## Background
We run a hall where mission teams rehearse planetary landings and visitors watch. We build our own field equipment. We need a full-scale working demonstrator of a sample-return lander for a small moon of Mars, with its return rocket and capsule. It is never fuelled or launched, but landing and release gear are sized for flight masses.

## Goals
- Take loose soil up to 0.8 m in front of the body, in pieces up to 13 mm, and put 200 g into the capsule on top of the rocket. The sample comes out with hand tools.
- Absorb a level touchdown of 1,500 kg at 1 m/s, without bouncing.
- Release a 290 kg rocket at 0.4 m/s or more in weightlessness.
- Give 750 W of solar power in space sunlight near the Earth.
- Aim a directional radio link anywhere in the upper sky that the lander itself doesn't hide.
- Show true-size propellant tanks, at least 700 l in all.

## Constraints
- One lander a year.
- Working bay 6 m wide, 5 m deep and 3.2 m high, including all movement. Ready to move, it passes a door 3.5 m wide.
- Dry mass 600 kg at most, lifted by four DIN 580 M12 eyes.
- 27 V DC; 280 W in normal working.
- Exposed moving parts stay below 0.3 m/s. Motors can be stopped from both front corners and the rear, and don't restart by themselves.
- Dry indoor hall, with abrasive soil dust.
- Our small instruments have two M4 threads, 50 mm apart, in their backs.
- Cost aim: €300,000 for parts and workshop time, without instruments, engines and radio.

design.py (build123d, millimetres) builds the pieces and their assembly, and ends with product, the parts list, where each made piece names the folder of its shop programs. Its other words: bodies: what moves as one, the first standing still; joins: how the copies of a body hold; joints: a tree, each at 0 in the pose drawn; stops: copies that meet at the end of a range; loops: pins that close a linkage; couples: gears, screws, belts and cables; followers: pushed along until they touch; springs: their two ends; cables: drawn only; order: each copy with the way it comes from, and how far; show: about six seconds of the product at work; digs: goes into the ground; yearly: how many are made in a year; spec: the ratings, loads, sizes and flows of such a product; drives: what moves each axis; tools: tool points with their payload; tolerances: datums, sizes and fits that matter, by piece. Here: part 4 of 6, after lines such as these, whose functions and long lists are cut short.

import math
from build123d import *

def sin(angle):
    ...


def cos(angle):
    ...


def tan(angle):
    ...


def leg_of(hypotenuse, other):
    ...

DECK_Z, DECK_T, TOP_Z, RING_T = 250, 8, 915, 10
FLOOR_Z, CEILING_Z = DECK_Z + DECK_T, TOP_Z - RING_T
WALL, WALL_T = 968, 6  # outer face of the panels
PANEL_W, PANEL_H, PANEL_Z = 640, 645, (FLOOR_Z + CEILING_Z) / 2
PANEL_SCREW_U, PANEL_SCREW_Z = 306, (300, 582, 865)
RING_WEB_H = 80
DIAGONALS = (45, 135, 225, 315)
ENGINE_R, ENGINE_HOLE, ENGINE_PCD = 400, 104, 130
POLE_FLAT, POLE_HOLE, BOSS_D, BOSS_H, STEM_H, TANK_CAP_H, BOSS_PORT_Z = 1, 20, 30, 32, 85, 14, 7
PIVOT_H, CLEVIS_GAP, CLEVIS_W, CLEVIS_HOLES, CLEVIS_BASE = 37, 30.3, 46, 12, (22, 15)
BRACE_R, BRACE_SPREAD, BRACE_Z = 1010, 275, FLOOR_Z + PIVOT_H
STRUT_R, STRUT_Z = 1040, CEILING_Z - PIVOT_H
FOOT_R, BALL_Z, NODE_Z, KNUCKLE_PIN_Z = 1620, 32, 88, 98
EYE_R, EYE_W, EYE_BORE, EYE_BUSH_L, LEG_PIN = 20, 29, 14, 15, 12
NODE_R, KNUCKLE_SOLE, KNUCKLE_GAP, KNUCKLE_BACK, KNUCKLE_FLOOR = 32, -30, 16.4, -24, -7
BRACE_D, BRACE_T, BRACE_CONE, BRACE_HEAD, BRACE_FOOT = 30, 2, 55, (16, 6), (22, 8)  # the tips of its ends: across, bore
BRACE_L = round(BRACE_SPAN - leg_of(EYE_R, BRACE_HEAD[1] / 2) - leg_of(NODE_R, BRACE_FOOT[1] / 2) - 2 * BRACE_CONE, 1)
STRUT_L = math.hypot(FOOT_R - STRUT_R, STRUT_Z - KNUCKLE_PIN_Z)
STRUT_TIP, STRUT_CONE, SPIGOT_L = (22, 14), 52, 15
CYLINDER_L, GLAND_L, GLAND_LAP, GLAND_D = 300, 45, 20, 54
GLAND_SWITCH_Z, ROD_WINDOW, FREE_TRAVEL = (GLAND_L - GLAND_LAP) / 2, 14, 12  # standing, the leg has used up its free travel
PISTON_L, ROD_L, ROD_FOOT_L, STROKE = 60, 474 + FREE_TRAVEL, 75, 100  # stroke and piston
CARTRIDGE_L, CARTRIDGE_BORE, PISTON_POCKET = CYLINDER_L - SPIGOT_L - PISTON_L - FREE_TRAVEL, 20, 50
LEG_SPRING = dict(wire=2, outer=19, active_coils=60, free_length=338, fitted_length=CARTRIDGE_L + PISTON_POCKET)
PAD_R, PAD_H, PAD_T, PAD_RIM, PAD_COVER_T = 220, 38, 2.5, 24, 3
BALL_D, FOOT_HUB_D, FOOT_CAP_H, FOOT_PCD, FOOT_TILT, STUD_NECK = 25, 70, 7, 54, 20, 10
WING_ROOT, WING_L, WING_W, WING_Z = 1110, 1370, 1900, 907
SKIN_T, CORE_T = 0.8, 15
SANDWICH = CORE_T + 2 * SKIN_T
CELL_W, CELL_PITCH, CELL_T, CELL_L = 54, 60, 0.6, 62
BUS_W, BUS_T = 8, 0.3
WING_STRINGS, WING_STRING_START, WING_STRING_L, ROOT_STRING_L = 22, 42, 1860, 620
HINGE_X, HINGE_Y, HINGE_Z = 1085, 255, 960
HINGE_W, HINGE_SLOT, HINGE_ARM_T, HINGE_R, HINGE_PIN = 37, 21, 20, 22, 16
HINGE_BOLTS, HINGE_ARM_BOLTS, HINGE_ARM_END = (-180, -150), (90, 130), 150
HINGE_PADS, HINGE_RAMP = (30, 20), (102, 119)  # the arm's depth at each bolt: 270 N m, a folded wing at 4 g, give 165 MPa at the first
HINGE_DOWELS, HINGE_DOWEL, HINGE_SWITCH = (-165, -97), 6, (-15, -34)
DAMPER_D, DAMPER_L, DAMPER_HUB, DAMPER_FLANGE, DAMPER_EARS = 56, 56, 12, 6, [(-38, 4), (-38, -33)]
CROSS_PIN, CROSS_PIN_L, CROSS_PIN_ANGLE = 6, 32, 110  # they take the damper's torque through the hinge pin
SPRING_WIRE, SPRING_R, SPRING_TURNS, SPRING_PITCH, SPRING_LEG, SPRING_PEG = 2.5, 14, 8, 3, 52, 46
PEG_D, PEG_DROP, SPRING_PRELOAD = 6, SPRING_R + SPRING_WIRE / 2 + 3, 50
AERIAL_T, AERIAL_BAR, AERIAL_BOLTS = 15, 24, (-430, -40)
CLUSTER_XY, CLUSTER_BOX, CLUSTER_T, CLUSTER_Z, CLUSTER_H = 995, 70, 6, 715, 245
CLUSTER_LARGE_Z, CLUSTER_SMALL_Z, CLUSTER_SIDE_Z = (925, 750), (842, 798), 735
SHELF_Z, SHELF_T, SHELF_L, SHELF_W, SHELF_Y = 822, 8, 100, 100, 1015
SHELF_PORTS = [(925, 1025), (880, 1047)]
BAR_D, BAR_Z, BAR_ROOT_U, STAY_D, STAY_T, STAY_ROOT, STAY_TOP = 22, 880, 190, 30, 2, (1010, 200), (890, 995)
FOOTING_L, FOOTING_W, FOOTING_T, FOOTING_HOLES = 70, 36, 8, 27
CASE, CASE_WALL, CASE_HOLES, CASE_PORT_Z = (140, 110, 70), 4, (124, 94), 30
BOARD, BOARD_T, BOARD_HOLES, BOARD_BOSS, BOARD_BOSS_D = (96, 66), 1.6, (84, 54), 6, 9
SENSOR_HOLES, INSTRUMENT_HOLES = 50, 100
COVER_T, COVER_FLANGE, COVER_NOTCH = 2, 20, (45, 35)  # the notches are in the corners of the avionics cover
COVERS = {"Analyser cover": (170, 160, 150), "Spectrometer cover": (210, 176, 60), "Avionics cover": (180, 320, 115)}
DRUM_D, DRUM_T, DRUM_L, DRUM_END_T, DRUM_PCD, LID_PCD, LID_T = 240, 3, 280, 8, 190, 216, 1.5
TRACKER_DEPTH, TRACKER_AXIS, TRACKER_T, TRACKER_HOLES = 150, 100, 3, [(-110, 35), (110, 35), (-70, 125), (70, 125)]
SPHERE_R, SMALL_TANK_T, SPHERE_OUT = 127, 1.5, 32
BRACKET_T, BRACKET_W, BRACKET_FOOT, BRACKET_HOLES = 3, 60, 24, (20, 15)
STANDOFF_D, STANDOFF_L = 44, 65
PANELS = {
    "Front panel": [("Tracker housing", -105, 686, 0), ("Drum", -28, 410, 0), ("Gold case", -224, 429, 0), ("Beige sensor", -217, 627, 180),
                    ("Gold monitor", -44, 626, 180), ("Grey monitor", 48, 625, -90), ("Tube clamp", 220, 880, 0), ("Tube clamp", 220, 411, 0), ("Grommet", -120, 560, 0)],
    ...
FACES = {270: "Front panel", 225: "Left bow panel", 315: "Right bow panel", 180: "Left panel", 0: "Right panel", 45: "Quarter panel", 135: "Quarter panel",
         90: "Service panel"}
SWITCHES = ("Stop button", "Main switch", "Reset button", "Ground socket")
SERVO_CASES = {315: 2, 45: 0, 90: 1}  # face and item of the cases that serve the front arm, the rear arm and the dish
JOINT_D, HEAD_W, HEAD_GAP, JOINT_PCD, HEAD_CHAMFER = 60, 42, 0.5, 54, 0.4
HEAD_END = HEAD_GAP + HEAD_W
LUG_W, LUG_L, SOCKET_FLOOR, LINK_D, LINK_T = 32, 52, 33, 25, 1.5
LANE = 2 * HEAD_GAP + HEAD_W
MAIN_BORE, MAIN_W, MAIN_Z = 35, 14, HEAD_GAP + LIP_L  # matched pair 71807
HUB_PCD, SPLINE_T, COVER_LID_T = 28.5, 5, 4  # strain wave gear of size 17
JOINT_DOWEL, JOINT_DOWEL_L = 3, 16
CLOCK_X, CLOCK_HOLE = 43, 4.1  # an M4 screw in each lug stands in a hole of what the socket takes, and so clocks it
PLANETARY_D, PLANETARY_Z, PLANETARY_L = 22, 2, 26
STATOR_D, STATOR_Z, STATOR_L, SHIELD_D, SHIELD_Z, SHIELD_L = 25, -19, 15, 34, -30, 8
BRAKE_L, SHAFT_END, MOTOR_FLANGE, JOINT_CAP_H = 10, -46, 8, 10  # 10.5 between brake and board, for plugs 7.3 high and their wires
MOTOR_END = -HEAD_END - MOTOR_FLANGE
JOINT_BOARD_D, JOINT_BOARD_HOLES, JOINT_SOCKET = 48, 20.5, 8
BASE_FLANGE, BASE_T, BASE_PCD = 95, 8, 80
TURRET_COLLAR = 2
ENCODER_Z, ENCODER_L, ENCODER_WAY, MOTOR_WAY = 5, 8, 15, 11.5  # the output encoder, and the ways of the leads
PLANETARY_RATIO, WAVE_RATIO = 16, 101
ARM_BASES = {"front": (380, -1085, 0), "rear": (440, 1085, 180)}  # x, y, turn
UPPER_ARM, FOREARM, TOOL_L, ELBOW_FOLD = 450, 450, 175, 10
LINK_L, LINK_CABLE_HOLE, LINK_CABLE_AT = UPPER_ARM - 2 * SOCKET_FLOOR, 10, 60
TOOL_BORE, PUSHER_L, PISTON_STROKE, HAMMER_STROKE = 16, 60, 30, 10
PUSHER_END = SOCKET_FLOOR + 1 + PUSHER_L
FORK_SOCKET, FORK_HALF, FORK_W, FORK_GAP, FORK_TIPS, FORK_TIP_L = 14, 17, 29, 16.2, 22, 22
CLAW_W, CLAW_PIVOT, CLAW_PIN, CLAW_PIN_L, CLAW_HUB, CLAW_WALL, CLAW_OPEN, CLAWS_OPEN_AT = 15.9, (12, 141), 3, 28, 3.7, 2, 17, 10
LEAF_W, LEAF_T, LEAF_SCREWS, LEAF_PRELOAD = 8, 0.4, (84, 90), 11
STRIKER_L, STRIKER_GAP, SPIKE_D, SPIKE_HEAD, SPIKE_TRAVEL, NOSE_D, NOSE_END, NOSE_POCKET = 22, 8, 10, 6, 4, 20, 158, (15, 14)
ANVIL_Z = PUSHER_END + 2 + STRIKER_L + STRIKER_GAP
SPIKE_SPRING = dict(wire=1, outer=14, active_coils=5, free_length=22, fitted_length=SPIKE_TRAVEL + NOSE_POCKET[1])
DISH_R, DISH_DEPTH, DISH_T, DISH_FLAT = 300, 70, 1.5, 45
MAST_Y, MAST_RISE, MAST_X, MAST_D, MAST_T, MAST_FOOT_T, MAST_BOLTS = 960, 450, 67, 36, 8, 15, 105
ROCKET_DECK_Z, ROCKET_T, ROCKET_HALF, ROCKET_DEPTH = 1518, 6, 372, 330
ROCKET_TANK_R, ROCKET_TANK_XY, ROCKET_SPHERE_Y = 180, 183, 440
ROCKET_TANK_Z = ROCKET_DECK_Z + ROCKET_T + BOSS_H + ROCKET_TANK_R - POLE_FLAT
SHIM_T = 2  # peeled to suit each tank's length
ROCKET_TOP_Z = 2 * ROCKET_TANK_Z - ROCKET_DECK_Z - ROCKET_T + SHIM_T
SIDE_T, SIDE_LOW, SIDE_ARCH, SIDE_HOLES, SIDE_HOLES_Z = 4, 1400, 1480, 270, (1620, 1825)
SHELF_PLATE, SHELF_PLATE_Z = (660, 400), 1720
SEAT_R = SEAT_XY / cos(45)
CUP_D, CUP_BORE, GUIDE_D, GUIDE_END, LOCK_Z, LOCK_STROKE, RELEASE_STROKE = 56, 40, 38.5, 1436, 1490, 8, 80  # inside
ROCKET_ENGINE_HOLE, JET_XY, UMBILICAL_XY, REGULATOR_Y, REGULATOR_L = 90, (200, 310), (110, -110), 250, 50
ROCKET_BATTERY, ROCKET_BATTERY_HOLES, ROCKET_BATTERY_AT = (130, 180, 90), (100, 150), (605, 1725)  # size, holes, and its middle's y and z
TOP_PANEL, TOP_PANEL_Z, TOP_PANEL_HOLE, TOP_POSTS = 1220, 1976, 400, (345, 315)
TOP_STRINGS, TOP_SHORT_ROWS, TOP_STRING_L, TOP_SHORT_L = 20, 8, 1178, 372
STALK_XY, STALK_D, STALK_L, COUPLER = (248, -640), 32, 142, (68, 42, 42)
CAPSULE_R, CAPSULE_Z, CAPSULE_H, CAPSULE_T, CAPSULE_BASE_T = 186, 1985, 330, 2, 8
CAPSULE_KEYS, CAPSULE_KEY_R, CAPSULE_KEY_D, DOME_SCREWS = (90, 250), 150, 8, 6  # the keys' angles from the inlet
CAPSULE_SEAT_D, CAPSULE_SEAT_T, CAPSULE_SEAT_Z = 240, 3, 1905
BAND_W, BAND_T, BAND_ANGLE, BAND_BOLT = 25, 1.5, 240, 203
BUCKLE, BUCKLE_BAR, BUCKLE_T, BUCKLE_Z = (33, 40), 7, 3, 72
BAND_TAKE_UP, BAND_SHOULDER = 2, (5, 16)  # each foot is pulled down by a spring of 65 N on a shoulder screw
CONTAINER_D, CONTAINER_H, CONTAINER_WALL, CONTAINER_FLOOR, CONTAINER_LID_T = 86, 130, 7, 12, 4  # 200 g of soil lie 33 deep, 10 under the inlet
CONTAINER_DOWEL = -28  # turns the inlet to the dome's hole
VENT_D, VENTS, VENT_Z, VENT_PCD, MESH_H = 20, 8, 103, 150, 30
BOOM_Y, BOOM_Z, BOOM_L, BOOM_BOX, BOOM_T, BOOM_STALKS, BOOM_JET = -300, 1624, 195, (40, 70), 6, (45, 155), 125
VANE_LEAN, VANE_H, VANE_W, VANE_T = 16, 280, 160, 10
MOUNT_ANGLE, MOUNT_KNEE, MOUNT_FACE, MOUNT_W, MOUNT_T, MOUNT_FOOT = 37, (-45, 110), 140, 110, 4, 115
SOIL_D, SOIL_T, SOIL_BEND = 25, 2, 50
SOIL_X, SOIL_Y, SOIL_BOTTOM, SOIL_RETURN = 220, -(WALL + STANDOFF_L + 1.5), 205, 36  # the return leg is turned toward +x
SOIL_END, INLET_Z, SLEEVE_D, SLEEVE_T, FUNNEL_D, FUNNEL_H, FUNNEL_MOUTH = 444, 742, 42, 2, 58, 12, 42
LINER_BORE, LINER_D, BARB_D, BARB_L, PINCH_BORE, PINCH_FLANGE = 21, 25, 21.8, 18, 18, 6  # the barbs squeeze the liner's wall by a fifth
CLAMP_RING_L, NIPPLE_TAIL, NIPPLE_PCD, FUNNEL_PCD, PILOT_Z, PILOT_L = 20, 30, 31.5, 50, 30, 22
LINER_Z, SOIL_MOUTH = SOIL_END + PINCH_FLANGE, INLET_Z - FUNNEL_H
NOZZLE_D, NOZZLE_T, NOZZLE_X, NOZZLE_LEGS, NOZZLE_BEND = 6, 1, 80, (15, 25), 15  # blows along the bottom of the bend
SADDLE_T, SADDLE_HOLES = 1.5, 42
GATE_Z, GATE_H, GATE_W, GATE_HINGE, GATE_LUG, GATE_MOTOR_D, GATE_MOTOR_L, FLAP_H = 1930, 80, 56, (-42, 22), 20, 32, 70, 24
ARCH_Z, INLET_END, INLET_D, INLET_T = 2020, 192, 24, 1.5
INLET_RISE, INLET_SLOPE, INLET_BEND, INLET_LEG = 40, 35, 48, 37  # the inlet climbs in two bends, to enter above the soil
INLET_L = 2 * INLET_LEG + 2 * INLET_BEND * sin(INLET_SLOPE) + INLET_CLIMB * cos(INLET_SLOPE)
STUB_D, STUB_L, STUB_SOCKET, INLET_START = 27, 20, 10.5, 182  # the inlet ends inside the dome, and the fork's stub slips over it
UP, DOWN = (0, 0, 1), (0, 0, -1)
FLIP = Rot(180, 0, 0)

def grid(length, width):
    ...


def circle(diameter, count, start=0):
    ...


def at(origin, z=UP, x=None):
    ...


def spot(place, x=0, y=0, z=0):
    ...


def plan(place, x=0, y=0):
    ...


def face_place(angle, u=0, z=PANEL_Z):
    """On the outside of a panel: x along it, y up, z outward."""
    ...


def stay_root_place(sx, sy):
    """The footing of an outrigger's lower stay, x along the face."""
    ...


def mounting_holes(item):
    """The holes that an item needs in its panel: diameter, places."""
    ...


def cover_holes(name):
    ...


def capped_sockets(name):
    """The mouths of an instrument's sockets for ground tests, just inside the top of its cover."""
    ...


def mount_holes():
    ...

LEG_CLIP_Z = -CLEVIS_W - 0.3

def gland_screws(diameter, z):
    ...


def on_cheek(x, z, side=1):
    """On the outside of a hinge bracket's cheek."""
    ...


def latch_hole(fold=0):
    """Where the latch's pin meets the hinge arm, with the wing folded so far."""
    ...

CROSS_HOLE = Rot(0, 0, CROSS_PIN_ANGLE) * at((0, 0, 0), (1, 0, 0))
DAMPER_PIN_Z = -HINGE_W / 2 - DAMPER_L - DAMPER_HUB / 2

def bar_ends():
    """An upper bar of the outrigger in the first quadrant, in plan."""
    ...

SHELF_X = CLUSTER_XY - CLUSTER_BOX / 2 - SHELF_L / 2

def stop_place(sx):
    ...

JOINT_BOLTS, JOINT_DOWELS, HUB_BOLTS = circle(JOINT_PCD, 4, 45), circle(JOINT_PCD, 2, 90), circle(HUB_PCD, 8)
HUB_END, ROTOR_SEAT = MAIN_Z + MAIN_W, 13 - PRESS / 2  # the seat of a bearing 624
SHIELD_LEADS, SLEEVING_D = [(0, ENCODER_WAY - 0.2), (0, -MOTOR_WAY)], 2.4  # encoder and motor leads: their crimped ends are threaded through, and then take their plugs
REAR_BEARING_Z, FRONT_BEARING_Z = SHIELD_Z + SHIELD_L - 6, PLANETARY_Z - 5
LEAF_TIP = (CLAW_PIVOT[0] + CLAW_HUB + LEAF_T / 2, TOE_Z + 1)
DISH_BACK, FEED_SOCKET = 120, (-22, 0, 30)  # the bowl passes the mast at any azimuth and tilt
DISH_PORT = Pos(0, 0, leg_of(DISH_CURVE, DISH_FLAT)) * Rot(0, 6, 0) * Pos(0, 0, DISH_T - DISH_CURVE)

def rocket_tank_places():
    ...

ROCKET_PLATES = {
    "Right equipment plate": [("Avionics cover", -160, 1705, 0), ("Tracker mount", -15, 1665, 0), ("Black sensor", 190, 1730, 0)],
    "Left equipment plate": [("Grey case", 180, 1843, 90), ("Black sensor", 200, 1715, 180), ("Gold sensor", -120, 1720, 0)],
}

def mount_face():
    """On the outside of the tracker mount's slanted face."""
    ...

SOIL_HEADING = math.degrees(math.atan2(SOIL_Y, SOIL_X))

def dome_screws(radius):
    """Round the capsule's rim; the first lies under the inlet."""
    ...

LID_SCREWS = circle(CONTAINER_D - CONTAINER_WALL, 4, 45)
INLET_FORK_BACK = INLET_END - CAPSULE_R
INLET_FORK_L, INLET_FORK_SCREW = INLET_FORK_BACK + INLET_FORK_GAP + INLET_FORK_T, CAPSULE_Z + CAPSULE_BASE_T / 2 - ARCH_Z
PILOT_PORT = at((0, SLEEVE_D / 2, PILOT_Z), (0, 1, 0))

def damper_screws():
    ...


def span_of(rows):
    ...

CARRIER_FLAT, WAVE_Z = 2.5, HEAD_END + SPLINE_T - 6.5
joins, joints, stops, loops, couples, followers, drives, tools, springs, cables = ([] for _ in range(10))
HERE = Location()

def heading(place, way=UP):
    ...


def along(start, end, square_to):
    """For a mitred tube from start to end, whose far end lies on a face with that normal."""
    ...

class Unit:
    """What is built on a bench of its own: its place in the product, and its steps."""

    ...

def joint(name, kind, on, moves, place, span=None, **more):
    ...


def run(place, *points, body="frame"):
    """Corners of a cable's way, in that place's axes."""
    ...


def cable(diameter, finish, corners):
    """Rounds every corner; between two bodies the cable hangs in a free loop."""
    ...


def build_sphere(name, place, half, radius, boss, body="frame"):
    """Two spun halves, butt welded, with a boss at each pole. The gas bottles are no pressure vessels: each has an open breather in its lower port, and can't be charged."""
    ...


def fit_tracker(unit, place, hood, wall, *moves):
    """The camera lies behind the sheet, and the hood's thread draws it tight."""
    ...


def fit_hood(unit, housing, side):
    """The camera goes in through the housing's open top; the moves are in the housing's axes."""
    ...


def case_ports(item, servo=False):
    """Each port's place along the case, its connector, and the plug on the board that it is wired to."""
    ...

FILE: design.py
def build_item(unit, item, place, name, servo):
    """Fits one item to the panel that unit is. servo: it is the case of an arm or of the dish."""
    behind = place * Pos(0, 0, -WALL_T) * FLIP
    part = Unit(name, unit.place * place, unit.body)
    if item.endswith("case"):
        floor = CASE[2] - CASE_WALL - BOARD_BOSS
        part.put(item)
        part.put("Power board" if item == "Power case" else "Controller board", Pos(0, 0, floor) * FLIP)
        part.screws(3, 6, grid(*BOARD_HOLES), Pos(0, 0, floor - BOARD_T) * FLIP)
        mouth, (lead, entry) = CASE[1] / 2 - 8, (2.5, 3) if item == "Power case" else (1.5, 0)
        for u, connector, (x, y) in case_ports(item, servo):
            part.put(connector, at((u, CASE[1] / 2, CASE_PORT_Z), (0, 1, 0)), travel=20)
            way = run(part.place, (u, mouth, CASE_PORT_Z), (u, mouth - 12, CASE_PORT_Z), (x, -y, CASE_PORT_Z), (x, -y, floor - BOARD_T - entry), body=unit.body)
            cable(lead, "white plastic", way)
        unit.take(part, UP, 100)
        unit.screws(4, 14, grid(*CASE_HOLES), behind)
    elif item.endswith(("sensor", "monitor", "probe")):
        unit.put(item, place)
        unit.screws(4, 14, mounting_holes(item)[0][1], behind)
    elif item in COVERS:
        unit.put({"Analyser cover": "Gas analyser", "Spectrometer cover": "Spectrometer", "Avionics cover": "Rocket avionics"}[item], place)
        unit.screws(4, 14, circle(INSTRUMENT_HOLES, 2), behind)
        unit.put(item, place, travel=COVERS[item][2] + 10)
        unit.screws(4, 8, cover_holes(item), place * Pos(0, 0, COVER_T))
        for k, socket in enumerate(capped_sockets(item)):
            unit.put("Socket cap", place * socket, travel=15, also=k > 0)
    elif item == "Drum":
        back = part.put("Drum back")
        drum = part.put("Drum", Pos(0, 0, DRUM_END_T), weld=back)
        part.put("Drum rim", Pos(0, 0, DRUM_END_T + DRUM_L), weld=drum)
        part.put("Survey camera", Pos(0, 0, DRUM_END_T), travel=320)
        part.screws(6, 14, circle(INSTRUMENT_HOLES, 2), FLIP)
        part.put("Red lid", Pos(0, 0, 2 * DRUM_END_T + DRUM_L))
        part.screws(3, 8, circle(LID_PCD, 4, 45), Pos(0, 0, 2 * DRUM_END_T + DRUM_L + LID_T))
        unit.take(part)
        unit.screws(4, 14, circle(DRUM_PCD, 4, 45), behind)
    elif item == "Tracker housing":
        back = part.put("Tracker cheek")
        band = part.put("Tracker band", weld=back)
        part.put("Tracker cheek", Pos(0, 0, WALL_T + TRACKER_DEPTH), weld=band)
        fit_hood(part, HERE, 1)
        unit.take(part)
        unit.screws(4, 12, [(x, -y) for x, y in TRACKER_HOLES], behind)
    elif item == "Gas sphere":
        reach = SPHERE_R - POLE_FLAT + BOSS_H
        part = build_sphere(name, part.place * at((0, 0, SPHERE_OUT), (0, 1, 0), (1, 0, 0)), "Sphere half", SPHERE_R, "Tank boss")
        unit.take(part, (0, -1, 0))
        for turn in (0, 180):
            bracket = place * Rot(0, 0, turn) * Pos(0, reach)
            unit.put("Sphere bracket", bracket)
            unit.screws(4, 8, [(side * BRACKET_HOLES[0], BRACKET_HOLES[1]) for side in (-1, 1)], bracket * Pos(0, 0, BRACKET_T))
            unit.screws(6, 12, [(0, 0)], bracket * at((0, BRACKET_T, SPHERE_OUT), (0, 1, 0)))
    elif item == "Tube clamp":
        for x, y in circle(2 * SADDLE_HOLES, 2):
            unit.put("Standoff", place * Pos(x, y))
        unit.screws(4, 14, circle(2 * SADDLE_HOLES, 2), behind)
    elif item == "Tracker mount":
        unit.put(item, place)
        unit.screws(4, 10, mount_holes(), place * Pos(0, 0, MOUNT_T))
        fit_tracker(unit, place * mount_face(), "Rocket hood", MOUNT_T, (0, 200, 0))
    elif item in SWITCHES:
        unit.put(item, place)
        unit.put("Switch nut", behind)
    elif item == "Grommet":
        unit.put(item, place)


def load_panel(unit, sheet, items, level, servo=None):
    for k, (item, u, z, turn) in enumerate(items):
        if item.endswith(("probe", "Analyser cover", "Spectrometer cover", "Drum")):
            unit.put("Lead bush", Pos(u, z - level), DOWN, 15, press=sheet)
        build_item(unit, item, Pos(u, z - level) * Rot(0, 0, turn), f"{unit.name}, {item.lower()} {k + 1}", k == servo)


def build_outrigger(sx, sy, angle):
    unit = Unit(f"outrigger {angle}")
    upright = Pos(sx * CLUSTER_XY, sy * CLUSTER_XY) * Rot(0, 0, 90 - 90 * sx)
    post = unit.put("Cluster post", upright * Pos(0, 0, CLUSTER_Z))
    shelf = unit.put("Cluster shelf", at((sx * SHELF_X, sy * SHELF_Y, SHELF_Z + SHELF_T / 2), (0, 0, sx * sy), (sx, 0, 0)), (-1, 0, 0), weld=post)
    for order in (1, -1):
        root, end = [(sx * p[::order][0], sy * p[::order][1], BAR_Z) for p in bar_ends()]
        bar = unit.put("Outrigger bar", along(root, end, (sx, 0, 0) if order > 0 else (0, sy, 0)), DOWN, weld=post)
        unit.put("Footing", face_place(angle, order * sx * sy * BAR_ROOT_U, BAR_Z), DOWN, weld=bar)
    footing = Pos(0, 0, FLOOR_Z) * stay_root_place(sx, sy)
    stay = unit.put("Outrigger stay", along(spot(footing, z=FOOTING_T), (sx * STAY_TOP[0], sy * STAY_TOP[1], SHELF_Z), UP), DOWN, weld=shelf)
    unit.put("Footing", footing, DOWN, weld=stay)
    if sy < 0:
        unit.put("Stop bracket", stop_place(sx), weld=post)
        build_item(unit, "Stop button", stop_place(sx), "", False)
    for piece, heights in (("Large thruster", CLUSTER_LARGE_Z), ("Small thruster", CLUSTER_SMALL_Z)):
        for z in heights:
            unit.put(piece, upright * at((CLUSTER_BOX / 2, 0, z), (1, 0, 0)))
    unit.put("Small thruster", at((sx * CLUSTER_XY, sy * (CLUSTER_XY + CLUSTER_BOX / 2), CLUSTER_SIDE_Z), (0, sy, 0)))
    (x0, y0), (x1, y1) = SHELF_PORTS
    unit.put("Large thruster", Pos(sx * x0, sy * y0, SHELF_Z + SHELF_T))  # presses the lander to the ground
    unit.put("Small thruster", at((sx * x1, sy * y1, SHELF_Z), DOWN))
    return unit


TRACKERS = Pos(*PANELS["Front panel"][0][1:3])


def fit_panel(whole, angle):
    """A panel is loaded on the bench, the slanted ones with their outrigger, and screwed to the posts."""
    name, quadrant = FACES[angle], (round(cos(angle) / cos(45)), round(sin(angle) / cos(45)))
    panel = Unit(f"panel {angle}", face_place(angle))
    load_panel(panel, panel.put(name), PANELS[name], PANEL_Z, SERVO_CASES.get(angle))
    if angle in DIAGONALS:
        panel.take(build_outrigger(*quadrant, angle), (cos(angle), sin(angle), 0), 500)
        for u in (-BAR_ROOT_U, BAR_ROOT_U):
            panel.screws(5, 14, circle(2 * FOOTING_HOLES, 2), Pos(u, BAR_Z - PANEL_Z, -WALL_T) * FLIP)
    whole.take(panel)
    whole.screws(4, 12, [(side * PANEL_SCREW_U, z - PANEL_Z) for side in (-1, 1) for z in PANEL_SCREW_Z], panel.place)
    if angle in DIAGONALS:
        whole.screws(5, 16, circle(2 * FOOTING_HOLES, 2), Pos(0, 0, DECK_Z) * stay_root_place(*quadrant) * FLIP)
    if name == "Front panel":
        fit_hood(whole, face_place(angle, 0, 0) * TRACKERS, -1)  # it hides a screw of the panel


def fit_leg(whole, number, angle):
    """The braces make a fork that swings up as the main strut gives: first against a light spring, which trips the switch, then by crushing its cartridge."""
    name, leg = f"leg {number}", Rot(0, 0, angle)
    fork_body, strut_body, rod_body, pad_body = (f"{name} {part}" for part in ("fork", "cylinder", "rod", "pad"))
    top, knee = Vector(STRUT_R, 0, STRUT_Z), Vector(FOOT_R, 0, KNUCKLE_PIN_Z)
    pivots = [(Pos(BRACE_R, side * BRACE_SPREAD, FLOOR_Z), side) for side in (-1, 1)] + [(Pos(STRUT_R, 0, CEILING_Z) * FLIP, 1 if angle == 120 else -1)]
    for (base, _), plate in zip(pivots, (DECK_T, DECK_T, RING_T)):
        whole.put("Leg clevis", leg * base, (1, 0, 0))
        whole.screws(8, 20, [(-CLEVIS_HOLES, 0), (CLEVIS_HOLES, 0)], leg * base * Pos(0, 0, -plate) * FLIP)

    fork, eyes = Unit(f"{name} fork", leg, fork_body), []
    node = Vector(FOOT_R, 0, NODE_Z)
    knuckle = fork.put("Knuckle", Pos(node) * Rot(90, 0, 0))
    for side in (-1, 1):
        root = Vector(BRACE_R, side * BRACE_SPREAD, BRACE_Z)
        brace = at(node, root - node, (root - node).cross((root - node).cross(Vector(UP)))) * Pos(0, 0, leg_of(NODE_R, BRACE_FOOT[1] / 2))
        lower = fork.put("Brace foot", brace, weld=knuckle)
        middle = fork.put("Brace", brace * Pos(0, 0, BRACE_CONE), weld=lower)
        upper = fork.put("Brace head", brace * Pos(0, 0, 2 * BRACE_CONE + BRACE_L) * FLIP, DOWN, weld=middle)
        eyes.append((fork.put("Strut eye", at(root, (0, 1, 0)), side=tuple(root - node), weld=upper), root))
    for eye, root in eyes:
        for way in (-1, 1):
            fork.put("Eye bush", at(root, (0, way, 0)), press=eye, travel=20)
    pad = Unit(f"{name} pad", leg * Pos(FOOT_R, 0, BALL_Z), pad_body)
    dish = pad.put("Pad dish", Pos(0, 0, -BALL_Z))
    hub = pad.put("Foot hub", weld=dish)
    pad.put("Pad cover", Pos(0, 0, -PAD_COVER_T), weld=[dish, hub])
    pad.put("Ball stud", body=fork_body)
    pad.put("Foot cap")
    pad.screws(4, 16, circle(FOOT_PCD, 4, 45), Pos(0, 0, FOOT_CAP_H))
    fork.take(pad, DOWN)
    whole.take(fork, (1, 0, 0))

    axis = at(top, knee - top, (0, 1, 0))
    mouth = leg_of(EYE_R, STRUT_TIP[1] / 2) + STRUT_CONE + CYLINDER_L
    strut, end = Unit(f"{name} strut", leg * axis, strut_body), Pos(0, 0, mouth) * Rot(0, 0, 90)
    eye = strut.put("Strut eye", at((0, 0, 0), (1, 0, 0)))
    cone = strut.put("Strut cap", Pos(0, 0, mouth - CYLINDER_L - STRUT_CONE), weld=eye)
    strut.put("Strut cylinder", end * FLIP, DOWN, weld=cone)
    for way in (-1, 1):
        strut.put("Eye bush", at((0, 0, 0), (way, 0, 0)), press=eye, travel=20)
    cartridge = strut.put("Crush cartridge", Pos(0, 0, mouth - CYLINDER_L + SPIGOT_L), travel=CYLINDER_L)
    spring = strut.put("Leg spring", Pos(0, 0, mouth - CYLINDER_L + SPIGOT_L), travel=CYLINDER_L)
    rod = Unit(f"{name} rod", strut.place * end * Pos(0, 0, -FREE_TRAVEL), rod_body)
    shaft = rod.put("Strut rod")
    rod.put("Rod foot", Pos(0, 0, ROD_L), weld=shaft)
    collar = rod.put("Stop collar", Pos(0, 0, FREE_TRAVEL + GLAND_L - GLAND_LAP + STROKE), DOWN, 200, glue=shaft)
    gland = rod.put("Gland", Pos(0, 0, FREE_TRAVEL), DOWN, body=strut_body)
    piston = rod.put("Piston", way=DOWN, glue=shaft)
    tip = Unit(f"{name} rod end", rod.place, rod_body)
    tip.put("Rod end", Pos(0, 0, FREE_TRAVEL + STRUT_L - mouth))
    tip.put("Lock nut", Pos(0, 0, ROD_L + ROD_FOOT_L), DOWN, 30)
    rod.take(tip, UP, 30)
    strut.take(rod)
    for place in gland_screws(GLAND_D, -GLAND_LAP / 2):
        strut.screws(4, 6, [(0, 0)], end * place)
    strut.put("Contact switch", end * at((GLAND_D / 2, 0, GLAND_SWITCH_Z), (1, 0, 0)))
    whole.take(strut, heading((leg * axis).inverse() * leg, (1, 0, 0)))

    for (base, side), body in zip([*pivots, (Pos(knee) * Pos(0, 0, -PIVOT_H), 1)], ("frame", "frame", "frame", fork_body)):
        head = leg * base * at((0, side * CLEVIS_W / 2, PIVOT_H), (0, side, 0), (-1, 0, 0))
        whole.put("Leg pin", head, travel=55, body=body)
        whole.put("E-clip", head * Pos(0, 0, LEG_CLIP_Z - 1.125), (-1, 0, 0), 25, body)

    joint(f"{name} swing", "hinge", "frame", fork_body, leg * at((BRACE_R, 0, BRACE_Z), (0, -1, 0)))
    joint(f"{name} lean", "hinge", "frame", strut_body, leg * at(top, (0, -1, 0)))
    joint(f"{name} stroke", "slide", strut_body, rod_body, strut.place * end * FLIP, (-FREE_TRAVEL, STROKE))  # below 0 only off the ground
    joint(f"{name} foot", "ball", fork_body, pad_body, pad.place, {"tilt": [-FOOT_TILT, FOOT_TILT], "lean": [-FOOT_TILT, FOOT_TILT]}, after={f"{name} stroke": STROKE})
    loops.append({"between": [rod_body, fork_body], "at": spot(leg * Pos(knee)), "axis": heading(leg, (0, 1, 0))})
    stops.extend([{"joint": f"{name} stroke", "at": -FREE_TRAVEL, "between": [piston, gland]}, {"joint": f"{name} stroke", "at": STROKE, "between": [collar, gland]}])
    seat = mouth - CYLINDER_L + SPIGOT_L
    for copy, length in ((cartridge, CARTRIDGE_L), (spring, LEG_SPRING["fitted_length"])):
        springs.append({"copy": copy, "from": [strut_body, spot(strut.place, z=seat)], "to": [rod_body, spot(strut.place, z=seat + length)]})
    return strut.place * end * at((GLAND_D / 2 + 26, 0, GLAND_SWITCH_Z), (1, 0, 0), UP)


SOCKET_END = MOTOR_END - JOINT_CAP_H - 8


def build_joint(name, place, on, moves, turn, span, rated, speed, first=False, after=None):
    """Brushless motor, 16:1 planetary stage and 101:1 strain wave gear; turn: where the output's lug points."""
    unit, out = Unit(f"{name} joint", place, on), Rot(0, 0, turn)
    rotor, wave = f"{name} rotor", f"{name} wave generator"
    housing = unit.put("Motor housing")
    unit.put("Rotor bearing outer", Pos(0, 0, FRONT_BEARING_Z), DOWN, press=housing)
    front = unit.put("Rotor bearing inner", Pos(0, 0, FRONT_BEARING_Z), body=rotor, also=True)
    stator = unit.put("Stator", Pos(0, 0, STATOR_Z), DOWN, glue=housing)
    shaft = unit.put("Rotor shaft", way=DOWN, body=rotor, press=front)  # the nose is still open: the anvil bears on the inner ring, and then on the shaft's end
    magnets = unit.put("Rotor", Pos(0, 0, STATOR_Z + 3), DOWN, body=rotor, glue=shaft)
    outer = unit.put("Rotor bearing outer", Pos(0, 0, REAR_BEARING_Z), DOWN)
    unit.put("Rotor bearing inner", Pos(0, 0, REAR_BEARING_Z), body=rotor, also=True, press=shaft)
    shield = unit.put("Bearing shield", Pos(0, 0, SHIELD_Z), DOWN, press=[housing, outer])
    for k, (x, y) in enumerate(SHIELD_LEADS):
        unit.put("Lead sleeve", Pos(x, y, SHIELD_Z), DOWN, 30, also=k > 0, glue=shield)
    unit.put("Brake", Pos(0, 0, SHIELD_Z), DOWN, glue=shield)
    unit.put("Brake hub", Pos(0, 0, SHIELD_Z - BRAKE_L + 1), body=rotor, also=True, glue=shaft)
    unit.put("Sensor magnet", Pos(0, 0, SHAFT_END - 2), DOWN, body=rotor, glue=shaft)
    unit.put("Planetary case", Pos(0, 0, PLANETARY_Z), glue=housing)
    carrier = unit.put("Planet carrier", Pos(0, 0, PLANETARY_Z), body=wave, also=True)
    sun = unit.put("Sun gear", Pos(0, 0, PLANETARY_Z + 3), body=rotor, also=True, glue=shaft)

    fixed = unit.put("Base head" if first else "Joint head", Pos(0, 0, -HEAD_GAP) * FLIP, side=UP)
    output = unit.put("Turret head" if first else "Joint head", out * Pos(0, 0, HEAD_GAP), body=moves)
    unit.put("Lip seal", Pos(0, 0, HEAD_GAP + 1), body=moves, glue=output)
    unit.put("Encoder reader", Pos(0, 0, ENCODER_Z), glue=housing)
    unit.put("Encoder scale", Pos(0, 0, ENCODER_Z), body=moves, also=True, glue=output)
    unit.put("Main bearing inner", Pos(0, 0, MAIN_Z), press=housing)
    unit.put("Main bearing outer", Pos(0, 0, MAIN_Z), body=moves, also=True, press=output)
    unit.put("Bearing spacer", Pos(0, 0, HUB_END), body=moves)
    unit.put("Centring ring", Pos(0, 0, HUB_END))
    unit.put("Flexspline", Pos(0, 0, HUB_END))
    unit.screws(3, 10, HUB_BOLTS, Pos(0, 0, HUB_END + 3))
    generator = unit.put("Wave generator", Pos(0, 0, WAVE_Z), body=wave, press=carrier)
    spline = unit.put("Circular spline", out * Pos(0, 0, HEAD_END), body=moves)
    cover = unit.put("Turret cover" if first else "Gear cover", out * Pos(0, 0, HEAD_END + SPLINE_T), body=moves)
    lid = out * Pos(0, 0, HEAD_END + SPLINE_T + COVER_LID_T)
    for k, (x, y) in enumerate(JOINT_DOWELS):  # through cover and spline into the head
        unit.put("Joint dowel", lid * Pos(x, y, -JOINT_DOWEL_L), travel=20, body=moves, also=k > 0, press=cover)
    unit.screws(3, 16, JOINT_BOLTS, lid, moves)

    back = Pos(0, 0, MOTOR_END) * FLIP
    for k, (x, y) in enumerate(JOINT_DOWELS):  # they keep the joint from turning while its cap is off
        unit.put("Joint dowel", Pos(x, y, MOTOR_END), DOWN, 20, also=k > 0, press=housing)
    unit.put("Driver board", back)
    unit.screws(2, 6, circle(2 * JOINT_BOARD_HOLES, 2), back * Pos(0, 0, BOARD_T))
    cap = Unit(f"{name} cap", place * back, on)  # its socket's lead is plugged into the board before it is shut
    cap.put("Joint socket", Pos(0, 0, JOINT_CAP_H), glue=cap.put("Joint cap"))
    unit.take(cap, UP, 40)
    unit.screws(3, 25, JOINT_BOLTS, back * Pos(0, 0, JOINT_CAP_H))

    joint(name, "hinge", on, moves, place, span, **({"after": after} if after else {}))
    joint(wave, "hinge", on, wave, place * Pos(0, 0, PLANETARY_Z + PLANETARY_L - 3))
    joint(rotor, "hinge", on, rotor, place * Pos(0, 0, FRONT_BEARING_Z))
    couples.append({"follows": wave, "drive": name, "ratio": WAVE_RATIO, "between": [generator, spline], "unit": True})
    couples.append({"follows": rotor, "drive": wave, "ratio": PLANETARY_RATIO, "between": [sun, carrier], "unit": True})
    drives.append({"joint": name, "by": [stator, magnets], "rated": rated, "peak": 37, "speed": speed, "brake": True})
    cable(1.5, "red plastic", run(place, (0, -MOTOR_WAY, STATOR_Z), (0, -MOTOR_WAY, MOTOR_END), body=on))
    cable(1, "white plastic", run(place, (7.5, 0, SHIELD_Z - BRAKE_L), (7.5, 0, MOTOR_END), body=on))
    cable(0.8, "blue plastic", run(place, (0, 19, ENCODER_Z + 3), (0, ENCODER_WAY, ENCODER_Z + 3), (0, ENCODER_WAY, SHIELD_Z + SHIELD_L + 4),
                                   (0, ENCODER_WAY - 0.2, SHIELD_Z + 4), (0, ENCODER_WAY - 0.2, MOTOR_END), body=on))
    return unit, fixed, cover if first else output


TURRET_H = HEAD_END + SPLINE_T + COVER_LID_T + TURRET_COLLAR + LUG_L


def link_place(joint_place, turn):
    """z runs from a joint's axis out through its output lug; x points to the joint's cap."""
    return joint_place * Rot(0, 0, turn) * at((0, 0, LANE / 2), (1, 0, 0), DOWN)


def clock(unit, joint_place, body, turn=None):
    """The screw in the lug of a joint's fixed head, or of its output head, which points to turn."""
    unit.screws(4, 12, [(CLOCK_X, 0)], joint_place * (FLIP if turn is None else Rot(0, 0, turn)) * Pos(0, 0, HEAD_END), body)


def fit_pusher(unit, name, kind, barrel, stroke, rating, locks, tip=None):
    """The actuator slides in from behind without turning, its lead in the barrel's slot. tip: what is screwed onto its rod before."""
    pusher = Unit(f"{name} actuator", unit.place, unit.body)
    case = pusher.put(f"{kind} actuator", Pos(0, 0, PUSHER_END), glue=barrel)
    rod = pusher.put(f"{kind} rod", Pos(0, 0, PUSHER_END), body=name, also=True)
    fitted = tip and pusher.put(tip, travel=20, body=name)
    unit.take(pusher, DOWN, 150)
    joint(name, "slide", unit.body, name, unit.place * Pos(0, 0, PUSHER_END), (0, stroke), **({"holds_by": [case, rod]} if locks else {}))
    stops.extend({"joint": name, "at": end, "between": [rod, case]} for end in (0, stroke))
    drives.append({"joint": name, "by": [case, rod], **rating})
    tools.append({"on": barrel, "at": spot(unit.place, z=TOOL_L), "payload_kg": 0.2})
    return fitted


def build_sampler(name, place, body):
    """Shut, it holds 7 cm3; open, its mouth is 21 by 16. One actuator opens the claws and then pushes the soil out."""
    unit, slide, (x, z) = Unit(f"{name} tool", place, body), f"{name} piston", CLAW_PIVOT
    barrel = unit.put("Sampler barrel")
    fit_pusher(unit, slide, "Piston", barrel, PISTON_STROKE, dict(rated=20, peak=40, speed=5), True)
    head = Unit(f"{name} sampler head", place, body)
    fork = head.put("Sampler fork", glue=barrel)
    piston = head.put("Soil piston", body=slide)
    unit.take(head, UP, 40)  # the fork turns the piston onto the rod's thread, and is clocked before its bond sets
    for k, turn in enumerate((HERE, Rot(0, 0, 180))):
        jaw = f"{name} claw {k + 1}"
        claw = unit.put("Claw", turn, (1, 0, 0), 40, jaw)
        unit.put("Claw pin", turn * at((x, -CLAW_PIN_L / 2, z), (0, 1, 0)), travel=35, press=fork)
        leaf = unit.put("Claw spring", turn, (1, 0, 0), 30)
        unit.screws(2, 4, [(0, level) for level in LEAF_SCREWS], turn * at((FORK_HALF + LEAF_T, 0, 0), (1, 0, 0), (0, 1, 0)))
        joint(jaw, "hinge", body, jaw, place * turn * at((x, 0, z), (0, 1, 0)), (0, CLAW_OPEN))
        followers.append({"joint": jaw, "between": [claw, piston], "toward": 1})
        springs.append({"copy": leaf, "from": [body, spot(place * turn, FORK_HALF, 0, LEAF_SCREWS[1])], "to": [jaw, spot(place * turn, LEAF_TIP[0], 0, LEAF_TIP[1])]})
    return unit


def build_penetrator(name, place, body):
    """The solenoid throws the striker against the spike, which the arm holds on the ground; its own spring draws it back for the next blow."""
    unit, slide, point = Unit(f"{name} tool", place, body), f"{name} hammer", f"{name} spike"
    barrel = unit.put("Penetrator barrel")
    striker = fit_pusher(unit, slide, "Hammer", barrel, HAMMER_STROKE, dict(rated=2, peak=8, speed=300), False, "Striker")  # 2 N with its gap open, 8 N as it closes
    spike = unit.put("Spike", body=point)
    seat = ANVIL_Z + SPIKE_HEAD
    spring = unit.put("Spike spring", Pos(0, 0, seat))
    guide = unit.put("Spike guide", glue=barrel)
    unit.put("Spike sleeve", Pos(0, 0, NOSE_END), glue=[barrel, guide])  # covers the spike until the ground presses the foam back
    joint(point, "slide", body, point, place * Pos(0, 0, ANVIL_Z), (0, SPIKE_TRAVEL))
    followers.append({"joint": point, "between": [spike, striker], "toward": -1})
    stops.extend([{"joint": point, "at": 0, "between": [spike, barrel]}, {"joint": point, "at": SPIKE_TRAVEL, "between": [spike, guide]}])
    springs.append({"copy": spring, "from": [point, spot(place, z=seat)], "to": [body, spot(place, z=seat + SPIKE_SPRING["fitted_length"])]})
    return unit

def fit_arm(whole, name):
    x, y, turn = ARM_BASES[name]
    base = Pos(x, y, FLOOR_Z + HEAD_END) * Rot(0, 0, turn)
    turret, upper, fore, hand = (f"{name} {part}" for part in ("turret", "upper arm", "forearm", "hand"))
    shoulder = base * at((LANE / 2, 0, TURRET_H), (1, 0, 0), DOWN)
    elbow = base * at((1.5 * LANE, 0, TURRET_H + UPPER_ARM), (1, 0, 0), DOWN)
    wrist = elbow * Rot(0, 0, -ELBOW_FOLD) * Pos(FOREARM, 0) * Rot(0, 180, 0)
    arm = Unit(f"{name} arm")
    unit, _, spigot = build_joint(f"{name} azimuth", base, "frame", turret, 0, (-100, 80), 15, 5, first=True, after={f"{name} elbow": -110 if name == "front" else -95})
    arm.take(unit)
    unit, socket, output = build_joint(f"{name} shoulder", shoulder, turret, upper, 180, (-50, 100), 25, 5, after={f"{name} elbow": -160})
    arm.take(unit, (-1, 0, 0), 60)
    joins.append([socket, spigot, "glue"])
    clock(arm, shoulder, turret)
    before = shoulder, 180
    links = [link_place(shoulder, 180), link_place(elbow, -ELBOW_FOLD) * Rot(0, 0, 180)]
    for link, body, (axis, place, moves, lug, span, rated, speed) in zip(links, (upper, fore),
            (("elbow", elbow, fore, -ELBOW_FOLD, (-290, 0), 15, 5), ("wrist", wrist, hand, 180 - ELBOW_FOLD, (-110, 110), 5, 10))):
        link_tube = arm.put("Link tube", link * Pos(0, 0, SOCKET_FLOOR), body=body, travel=450, glue=output)
        clock(arm, before[0], body, before[1])
        arm.put("Link collar", link * Pos(0, 0, 190 if body == upper else 260), body=body, travel=450, glue=link_tube)
        for k, z in enumerate((LINK_CABLE_AT, LINK_L - LINK_CABLE_AT)):
            arm.put("Link bush", link * at((LINK_D / 2 - 2.5, 0, SOCKET_FLOOR + z), (1, 0, 0)), body=body, travel=10, also=k > 0, glue=link_tube)
        unit, socket, output = build_joint(f"{name} {axis}", place, body, moves, lug, span, rated, speed, after={f"{name} elbow": -90} if axis == "wrist" else None)
        arm.take(unit, (-1, 0, 0), 200)
        joins.append([socket, link_tube, "glue"])
        clock(arm, place, body)
        before = place, lug
    tool_place = link_place(wrist, 180 - ELBOW_FOLD) * Rot(0, 0, 180)
    arm.take((build_sampler if name == "front" else build_penetrator)(name, tool_place, hand))
    clock(arm, wrist, hand, 180 - ELBOW_FOLD)  # the tool is not bonded: this screw lets it go
    whole.take(arm, UP, 40)
    whole.screws(5, 16, circle(BASE_PCD, 6), Pos(x, y, DECK_Z) * FLIP)
    return base, shoulder, elbow, wrist, links, tool_place


DISH_PLACE = Pos(0, MAST_Y + MAST_RISE, TOP_Z + MAST_FOOT_T + MAST_RISE + MAST_T + HEAD_END)
DISH_TILT = DISH_PLACE * at((0, -LANE / 2, TURRET_H), (0, -1, 0), DOWN)


def fit_dish(whole):
    unit, head = Unit("dish mast"), DISH_PLACE * Pos(0, 0, -HEAD_END - MAST_T)
    foot = unit.put("Mast foot", Pos(0, MAST_Y, TOP_Z))
    tubes = [unit.put("Mast tube", along((x, MAST_Y, TOP_Z + MAST_FOOT_T), spot(head, x), UP), weld=foot) for x in (-MAST_X, MAST_X)]
    unit.put("Mast head", head, weld=tubes)
    azimuth, _, spigot = build_joint("dish azimuth", DISH_PLACE, "frame", "dish turret", -90, (-90, 90), 10, 1, first=True)
    unit.take(azimuth)
    unit.screws(5, 16, circle(BASE_PCD, 6), head * FLIP)
    tilt, socket, output = build_joint("dish tilt", DISH_TILT, "dish turret", "dish", 180, (-90, 90), 10, 1)
    unit.take(tilt, (-1, 0, 0))
    joins.append([socket, spigot, "glue"])
    clock(unit, DISH_TILT, "dish turret")
    boresight = link_place(DISH_TILT, 180)
    unit.put("Dish hub", boresight, body="dish", glue=output)
    clock(unit, DISH_TILT, "dish", 180)
    dish = unit.put("Dish", boresight * Pos(0, 0, DISH_BACK), body="dish")
    unit.put("Link bush", boresight * Pos(0, 0, DISH_BACK) * DISH_PORT * Pos(0, 0, -1.5 * DISH_T), body="dish", travel=10, glue=dish)
    unit.put("Feed horn", boresight * Pos(0, 0, DISH_BACK + DISH_T), body="dish")
    whole.take(unit, (0, 1, 0))
    whole.screws(8, 25, circle(2 * MAST_BOLTS, 2), Pos(0, MAST_Y, TOP_Z + MAST_FOOT_T))


def fit_pin_puller(whole, name, place, fixed, moving, speed):
    """Its pin stands out, and is drawn back to unlock."""
    case = whole.put(fixed, place, travel=25)
    pin = whole.put(moving, place, body=f"{name} pin", also=True)
    joint(name, "slide", "frame", f"{name} pin", place, (0, LOCK_STROKE))
    stops.extend({"joint": name, "at": end, "between": [pin, case]} for end in (0, LOCK_STROKE))
    drives.append({"joint": name, "by": [case, pin], "rated": 220, "peak": 220, "speed": speed})
    return pin


def build_sandwich(unit, place, skin, core, inserts=()):
    """Two skins bonded to honeycomb; place is the underside. Gives the lower and the upper skin."""
    lower = unit.put(skin, place)
    filling = [unit.put(piece, place * Pos(0, 0, SKIN_T) * where, side=UP, glue=lower) for piece, where in [(core, HERE), *inserts]]
    return lower, unit.put(skin, place * Pos(0, 0, SKIN_T + CORE_T), glue=filling)


def fit_hinge_bracket(whole, hand, side):
    unit = Unit(f"hinge bracket {2 + hand + (side > 0)}", Rot(0, 0, 90 - 90 * hand) * Pos(HINGE_X, side * HINGE_Y, HINGE_Z))
    bracket = unit.put("Hinge bracket")
    for cheek in (-1, 1):
        unit.put("Hinge bush", on_cheek(0, 0, cheek) * Pos(0, 0, -8), travel=20, press=bracket)
    unit.put("Spring peg", at((-SPRING_PEG, 2, -PEG_DROP), (0, -1, 0)), travel=30, press=bracket)
    for k, x in enumerate(HINGE_DOWELS):
        unit.put("Hinge dowel", Pos(x, 0, CEILING_Z + 2 - HINGE_Z), DOWN, 25, also=k > 0, press=bracket)
    whole.take(unit)
    whole.route((0, 0, 12), (hand * 300, 0, 0))
    whole.screws(8, 20, [(x, 0) for x in HINGE_BOLTS], unit.place * Pos(0, 0, CEILING_Z - HINGE_Z) * FLIP)
    whole.route((0, 0, -RING_WEB_H - 40), (hand * 400, 0, 0))
    return bracket


def wing_latches(name):
    return [f"{name} latch {k + 1}" for k in range(2)]


def fit_wing(whole, name, hand, brackets):
    """hand: 1 on the right, -1 on the left; both aerials point to the front."""
    turn = Rot(0, 0, 90 - 90 * hand)
    wing, root = Unit(name, turn, name), Pos(WING_ROOT, 0, WING_Z - SANDWICH)
    tip = Pos(WING_L, 0, CORE_T / 2) * Rot(90 - 90 * hand, 0, 0)
    _, skin = build_sandwich(wing, root, "Wing skin", "Wing core", [("Wing rib", Pos(0, -HINGE_Y)), ("Wing rib", Pos(0, HINGE_Y)), ("Tip bar", tip)])
    top = Pos(WING_ROOT, 0, WING_Z)
    strings = []
    for k in range(WING_STRINGS):
        row = [("Wing string", 0)] if k > 1 else [("Root string", -ROOT_STRING_L), ("Middle string", 0), ("Root string", ROOT_STRING_L)]
        for n, (piece, y) in enumerate(row):
            strings.append((wing.put(piece, top * Pos(WING_STRING_START + k * CELL_PITCH, y), also=k + n > 0, glue=skin), piece, y))
    for side in (-1, 1):
        bus = top * Pos(WING_STRING_START + (WING_STRINGS - 1) * CELL_PITCH / 2, side * (WING_STRING_L - BUS_W) / 2, CELL_T)
        wing.put("Wing bus", bus, solder=[copy for copy, piece, y in strings if piece == "Wing string" or y * side > 0])
    wing.put("Aerial amplifier", top * Pos(WING_L - 19, hand * 220), glue=skin)
    edge = root * Pos(WING_L, 0, SKIN_T + CORE_T / 2)
    wing.put("Wing aerial", edge * Pos(AERIAL_T * (hand < 0), 0, 0) * at((0, 0, 0), (hand, 0, 0), (0, hand, 0)), side=(1, 0, 0))
    wing.screws(6, 25, [(hand * y, 0) for y in AERIAL_BOLTS], edge * at((AERIAL_T, 0, 0), (1, 0, 0), (0, 1, 0)))
    hinges = []
    for side, bracket in zip((-1, 1), brackets):
        pivot = Pos(HINGE_X, side * HINGE_Y, HINGE_Z)
        arm = wing.put("Hinge arm", pivot * Rot(90, 0, 0), side=UP)
        for x, pad in zip(HINGE_ARM_BOLTS, HINGE_PADS):
            wing.screws(8, pad + CORE_T, [(x, 0)], pivot * Pos(0, 0, WING_Z + pad - HINGE_Z))
        wing.put("Spring peg", pivot * at((SPRING_PEG, 2, -PEG_DROP), (0, -1, 0)), travel=30, press=arm)
        hinges.append((turn * pivot, arm, bracket))
    whole.take(wing, (1, 0, 0))
    for (pivot, arm, bracket), latch in zip(hinges, wing_latches(name)):
        axle, cheek = pivot * Rot(90, 0, 0), pivot * on_cheek(0, 0)
        pin = whole.put("Hinge pin", axle, DOWN, body=name)
        whole.put("Cross pin", axle * CROSS_HOLE * Pos(0, 0, -CROSS_PIN_L / 2), body=name, travel=45, press=[arm, pin])
        coil = pivot * Pos(0, -HINGE_W / 2 - 3, 0) * Rot(90, 0, 0)
        spring = whole.put("Hinge spring", coil, travel=40)
        whole.put("Spring arbor", coil * Pos(0, 0, -2.5), body=name, travel=40, glue=pin)
        springs.append({"copy": spring, "from": ["frame", spot(coil, -SPRING_LEG, -SPRING_R)],
                        "to": [name, spot(coil, SPRING_LEG, -SPRING_R, SPRING_TURNS * SPRING_PITCH)]})
        whole.put("Damper", cheek, travel=90)
        rotor = whole.put("Damper rotor", cheek, body=name, also=True)
        whole.route(heading(cheek, (0, 0, 80)), (0, 0, 400))
        whole.put("Cross pin", axle * Pos(0, 0, DAMPER_PIN_Z) * CROSS_HOLE * Pos(0, 0, -CROSS_PIN_L / 2), body=name, travel=45, press=[rotor, pin])
        whole.screws(6, 16, damper_screws(), cheek * Pos(0, 0, DAMPER_FLANGE))
        whole.put("Contact switch", pivot * on_cheek(*HINGE_SWITCH), travel=20)
        fit_pin_puller(whole, latch, pivot * on_cheek(*latch_hole()), "Latch actuator", "Latch pin", 0.2)
        whole.route(heading(cheek, (0, 0, 20)), (hand * 60, 0, 0), (0, 0, 400))
    # The latches hold the wing folded and level, and the springs open it. On Earth its weight, 166 N m when level, sinks against the two dampers
    # at 10 degrees a second at most; they let it be raised freely, by hand, and their needle valves are opened for flight.
    joint(name, "hinge", "frame", name, turn * at((HINGE_X, 0, HINGE_Z), (0, -1, 0)), (0, 90), after=dict.fromkeys(wing_latches(name), LOCK_STROKE))
    stops.extend({"joint": name, "at": end, "between": [arm, bracket]} for end in (0, 90))


def rocket_side_place(hand, x):
    """x along the side, y up from the floor, z outward."""
    return Rot(0, 0, 90 - 90 * hand) * at((x, 0, 0), (1, 0, 0), (0, 1, 0))


SHELF_OUT = ROCKET_HALF + SIDE_T + STANDOFF_L + WALL_T
TRAY_PLACE = rocket_side_place(-1, ROCKET_HALF + SIDE_T) * Pos(-ROCKET_BATTERY_AT[0], ROCKET_BATTERY_AT[1])
TOP_CELLS_Z, SHORT_BUS_Y = TOP_PANEL_Z + SANDWICH + CELL_T, (TOP_STRING_L + BUS_W) / 2 - TOP_SHORT_L


def build_capsule():
    """To take the sample out: lift the capsule off its keys, draw the fork, and unscrew the dome. The container stays shut by its check valve until its lid comes off."""
    unit, top = Unit("capsule", Pos(0, 0, CAPSULE_Z) * Rot(0, 0, SOIL_HEADING), "rocket"), CAPSULE_BASE_T + CONTAINER_H
    base = unit.put("Capsule base")
    unit.put("Joint dowel", Pos(CONTAINER_DOWEL, 0), travel=20, press=base)
    container = unit.put("Soil container", Pos(0, 0, CAPSULE_BASE_T))
    unit.screws(6, 14, [(0, 0)], FLIP)
    duct = Unit("capsule inlet", unit.place * at((INLET_START, 0, ARCH_Z - CAPSULE_Z), (-1, 0, 0), UP), "rocket")
    pipe = duct.put("Capsule inlet", glue=container)
    duct.put("Check valve", Pos(INLET_RISE, 0, INLET_L) * FLIP, DOWN, 40, glue=pipe)
    unit.take(duct, DOWN, 40)
    unit.put("Mesh sleeve", Pos(0, 0, CAPSULE_BASE_T + VENT_Z - MESH_H / 2), travel=50, glue=container)
    lid = unit.put("Container lid", Pos(0, 0, top))
    unit.screws(3, 10, LID_SCREWS, Pos(0, 0, top + CONTAINER_LID_T))
    unit.put("Biology module", Pos(0, 0, top + CONTAINER_LID_T), glue=lid)
    unit.put("Capsule dome", travel=250)
    for place in dome_screws(CAPSULE_R)[1:]:
        unit.screws(3, 8, [(0, 0)], place)
    mouth = at((CAPSULE_R, 0, ARCH_Z - CAPSULE_Z), (1, 0, 0), (0, 1, 0))
    inlet = Unit("inlet fork", unit.place * mouth, "rocket")
    fork = inlet.put("Inlet fork")
    stub = inlet.put("Inlet stub", Pos(0, 0, INLET_FORK_BACK), DOWN, 30, glue=fork)
    inlet.put("Inlet seal", Pos(0, 0, INLET_FORK_BACK), travel=20, glue=[stub, fork])
    unit.take(inlet, UP, 40)
    unit.screws(3, 25, [(0, INLET_FORK_SCREW)], mouth * Pos(0, 0, INLET_FORK_L))
    return unit


def fit_capsule(unit):
    roof = ROCKET_TOP_Z + ROCKET_T
    unit.take(build_capsule())
    strap = Unit("capsule strap", Pos(0, 0, CAPSULE_Z) * Rot(0, 0, BAND_ANGLE), "rocket")
    band = strap.put("Capsule band")
    strap.put("Band buckle", at((CAPSULE_R + BAND_T, 0, BUCKLE_Z), (1, 0, 0), (0, 1, 0)), travel=20, weld=band)
    unit.take(strap, UP, 400)
    for x, y in circle(2 * BAND_BOLT, 2, BAND_ANGLE):
        unit.put("Band spring", Pos(x, y, roof + BAND_TAKE_UP + BAND_T), travel=40)
        unit.put("Band screw", Pos(x, y, roof), travel=40)
    unit.put("Band lock", Pos(0, 0, CAPSULE_Z + CAPSULE_H + BAND_T), glue=band)


def build_rocket():
    unit = Unit("return rocket", body="rocket")
    floor, roof_top = ROCKET_DECK_Z + ROCKET_T, ROCKET_TOP_Z + ROCKET_T
    deck = unit.put("Rocket deck", Pos(0, 0, ROCKET_DECK_Z))
    for angle in DIAGONALS:
        unit.put("Guide pin", Rot(0, 0, angle) * Pos(SEAT_R, 0, floor), weld=deck)
    sides = [unit.put("Rocket side", rocket_side_place(hand, ROCKET_HALF), weld=deck) for hand in (1, -1)]
    unit.put("Battery tray", TRAY_PLACE, weld=sides[1])
    roof = unit.put("Rocket roof", Pos(0, 0, ROCKET_TOP_Z), weld=sides)
    unit.put("Capsule seat", Pos(0, 0, CAPSULE_SEAT_Z), weld=roof)
    for angle in CAPSULE_KEYS:
        unit.put("Capsule key", Rot(0, 0, SOIL_HEADING + angle) * Pos(CAPSULE_KEY_R, 0, roof_top), weld=roof)
    posts = [(x, z) for x in (-SIDE_HOLES, SIDE_HOLES) for z in SIDE_HOLES_Z]
    for hand in (1, -1):
        for k, point in enumerate(posts):
            unit.put("Standoff", rocket_side_place(hand, ROCKET_HALF + SIDE_T) * Pos(*point), also=k > 0)
        unit.screws(4, 12, [(x, -z) for x, z in posts], rocket_side_place(hand, ROCKET_HALF) * FLIP)
    unit.put("Umbilical", Pos(*UMBILICAL_XY, ROCKET_DECK_Z) * FLIP, travel=20)
    unit.put("Engine", Pos(0, 0, floor), travel=550)
    unit.screws(6, 12, circle(ENGINE_PCD, 4, 45), Pos(0, 0, floor + 6))
    for side in (1, -1):
        unit.put("Gas regulator", Pos(0, side * REGULATOR_Y, ROCKET_TOP_Z) * FLIP)
        unit.route((0, 0, -15), (0, side * 500, 0))
    for k, (x, y) in enumerate(rocket_tank_places()):
        kind = ("Rocket tank half", ROCKET_TANK_R, "Tank boss") if k < 4 else ("Bottle half", SPHERE_R, "Bottle stem")
        inward = Rot(0, 0, math.degrees(math.atan2(-y, -x)))
        unit.take(build_sphere(f"rocket tank {k + 1}", Pos(x, y, ROCKET_TANK_Z) * inward, *kind, "rocket"), heading(inward.inverse(), (0, math.copysign(1, y), 0)), 600)
        unit.put("Tank shim", Pos(x, y, ROCKET_TOP_Z - SHIM_T), (0, math.copysign(1, y), 0), 400)
    unit.screws(6, 16, rocket_tank_places(), Pos(0, 0, roof_top))
    unit.screws(6, 16, rocket_tank_places(), Pos(0, 0, ROCKET_DECK_Z) * FLIP)
    for x, y in grid(2 * JET_XY[0], 2 * JET_XY[1]):
        unit.put("Jet block", Pos(x, y, ROCKET_TOP_Z) * FLIP, travel=10)
    unit.put("Rocket battery", TRAY_PLACE * Rot(0, 180, 0), travel=40)
    unit.screws(4, 12, grid(*ROCKET_BATTERY_HOLES), TRAY_PLACE * Pos(0, 0, BRACKET_T))

    panel = Unit("top panel", body="rocket")
    lower, skin = build_sandwich(panel, Pos(0, 0, TOP_PANEL_Z), "Top skin", "Top core")
    strings = []
    for k in range(TOP_STRINGS):
        x, short = (k - (TOP_STRINGS - 1) / 2) * CELL_PITCH, (TOP_STRING_L - TOP_SHORT_L) / 2
        row = [("Top string", 0)] if abs(x) > span_of(TOP_SHORT_ROWS) / 2 else [("Short string", -short), ("Short string", short)]
        for n, (piece, y) in enumerate(row):
            strings.append((panel.put(piece, Pos(x, y, TOP_PANEL_Z + SANDWICH), also=k + n > 0, glue=skin), y))
    for side in (-1, 1):
        panel.put("Top bus", Pos(0, side * (TOP_STRING_L - BUS_W) / 2, TOP_CELLS_Z), solder=[copy for copy, y in strings if y * side >= 0])
        panel.put("Short bus", Pos(0, side * SHORT_BUS_Y, TOP_CELLS_Z), solder=[copy for copy, y in strings if y * side > 0])
    for x, y in grid(2 * TOP_POSTS[0], 2 * TOP_POSTS[1]):
        panel.put("Panel post", Pos(x, y, roof_top), DOWN, glue=lower)
    unit.take(panel, UP, 400)
    unit.screws(6, 25, grid(2 * TOP_POSTS[0], 2 * TOP_POSTS[1]), Pos(0, 0, ROCKET_TOP_Z) * FLIP)
    fit_capsule(unit)
    for side, tip in ((-1, "Aerial disc"), (1, "Aerial spike")):
        stalk = Pos(side * STALK_XY[0], STALK_XY[1], roof_top)
        unit.put("Stalk", stalk)
        unit.screws(6, 16, [(0, 0)], stalk * Pos(0, 0, -ROCKET_T) * FLIP)
        unit.put("Aerial coupler", stalk * Pos(0, 0, STALK_L))
        unit.put(tip, stalk * Pos(0, 0, STALK_L + COUPLER[2]))

    for hand, (name, items) in zip((1, -1), ROCKET_PLATES.items()):
        plate = Unit(name.lower(), rocket_side_place(hand, SHELF_OUT) * Pos(0, SHELF_PLATE_Z), "rocket")
        sheet = plate.put(name)
        if hand < 0:
            out = at((-BOOM_Y, BOOM_Z - SHELF_PLATE_Z, 0), UP, (0, 1, 0))
            end = out * Pos(0, 0, BOOM_L) * Rot(0, -VANE_LEAN, 0)
            boom = plate.put("Sensor boom", out, weld=sheet)
            vane = plate.put("Vane", end * Pos(VANE_H / 2 - 48, 0), weld=boom)
            plate.put("Vane web", out * at((BOOM_BOX[1] / 2, 0, BOOM_L + BOOM_BOX[1] / 2 * tan(VANE_LEAN)), (0, -1, 0), DOWN), weld=[boom, vane])
            for z in BOOM_STALKS:
                plate.put("Aerial disc", out * at((-BOOM_BOX[1] / 2, 0, z), (-1, 0, 0)))
            plate.put("Jet block", out * at((0, -BOOM_BOX[0] / 2, BOOM_JET), (0, -1, 0)))
            plate.put("Lead bush", out * at((0, BOOM_BOX[0] / 2 - BOOM_T, BOOM_JET), (0, -1, 0)), DOWN, 15, press=boom)
        load_panel(plate, sheet, items, SHELF_PLATE_Z)
        unit.take(plate)
        unit.screws(4, 14, posts, rocket_side_place(hand, SHELF_OUT))
    return unit


GATE = Pos(SOIL_X, SOIL_Y, GATE_Z) * Rot(0, 0, SOIL_HEADING + 180)
GATE_AXIS = at((GATE_HINGE[0], 0.5, GATE_HINGE[1]), (0, 1, 0), (-1, 0, 0))
SOIL_FOOT = Pos(SOIL_X, SOIL_Y) * Rot(0, 0, SOIL_RETURN - 90)
NOZZLE = SOIL_FOOT * at((NOZZLE_X, 0, SOIL_BOTTOM), (1, 0, 0), DOWN)
PINCH_VALVE = Pos(*plan(SOIL_FOOT, 2 * SOIL_BEND), LINER_Z)
PILOT_STUB = Pos(0, 0, PINCH_FLANGE) * PILOT_PORT * Pos(0, 0, -SLEEVE_T)
PILOT_UNION = PILOT_STUB * Pos(0, 0, PILOT_L)
NOZZLE_UNION = NOZZLE * Pos(2 * NOZZLE_BEND, 0, NOZZLE_LEGS[0] - NOZZLE_LEGS[1]) * FLIP
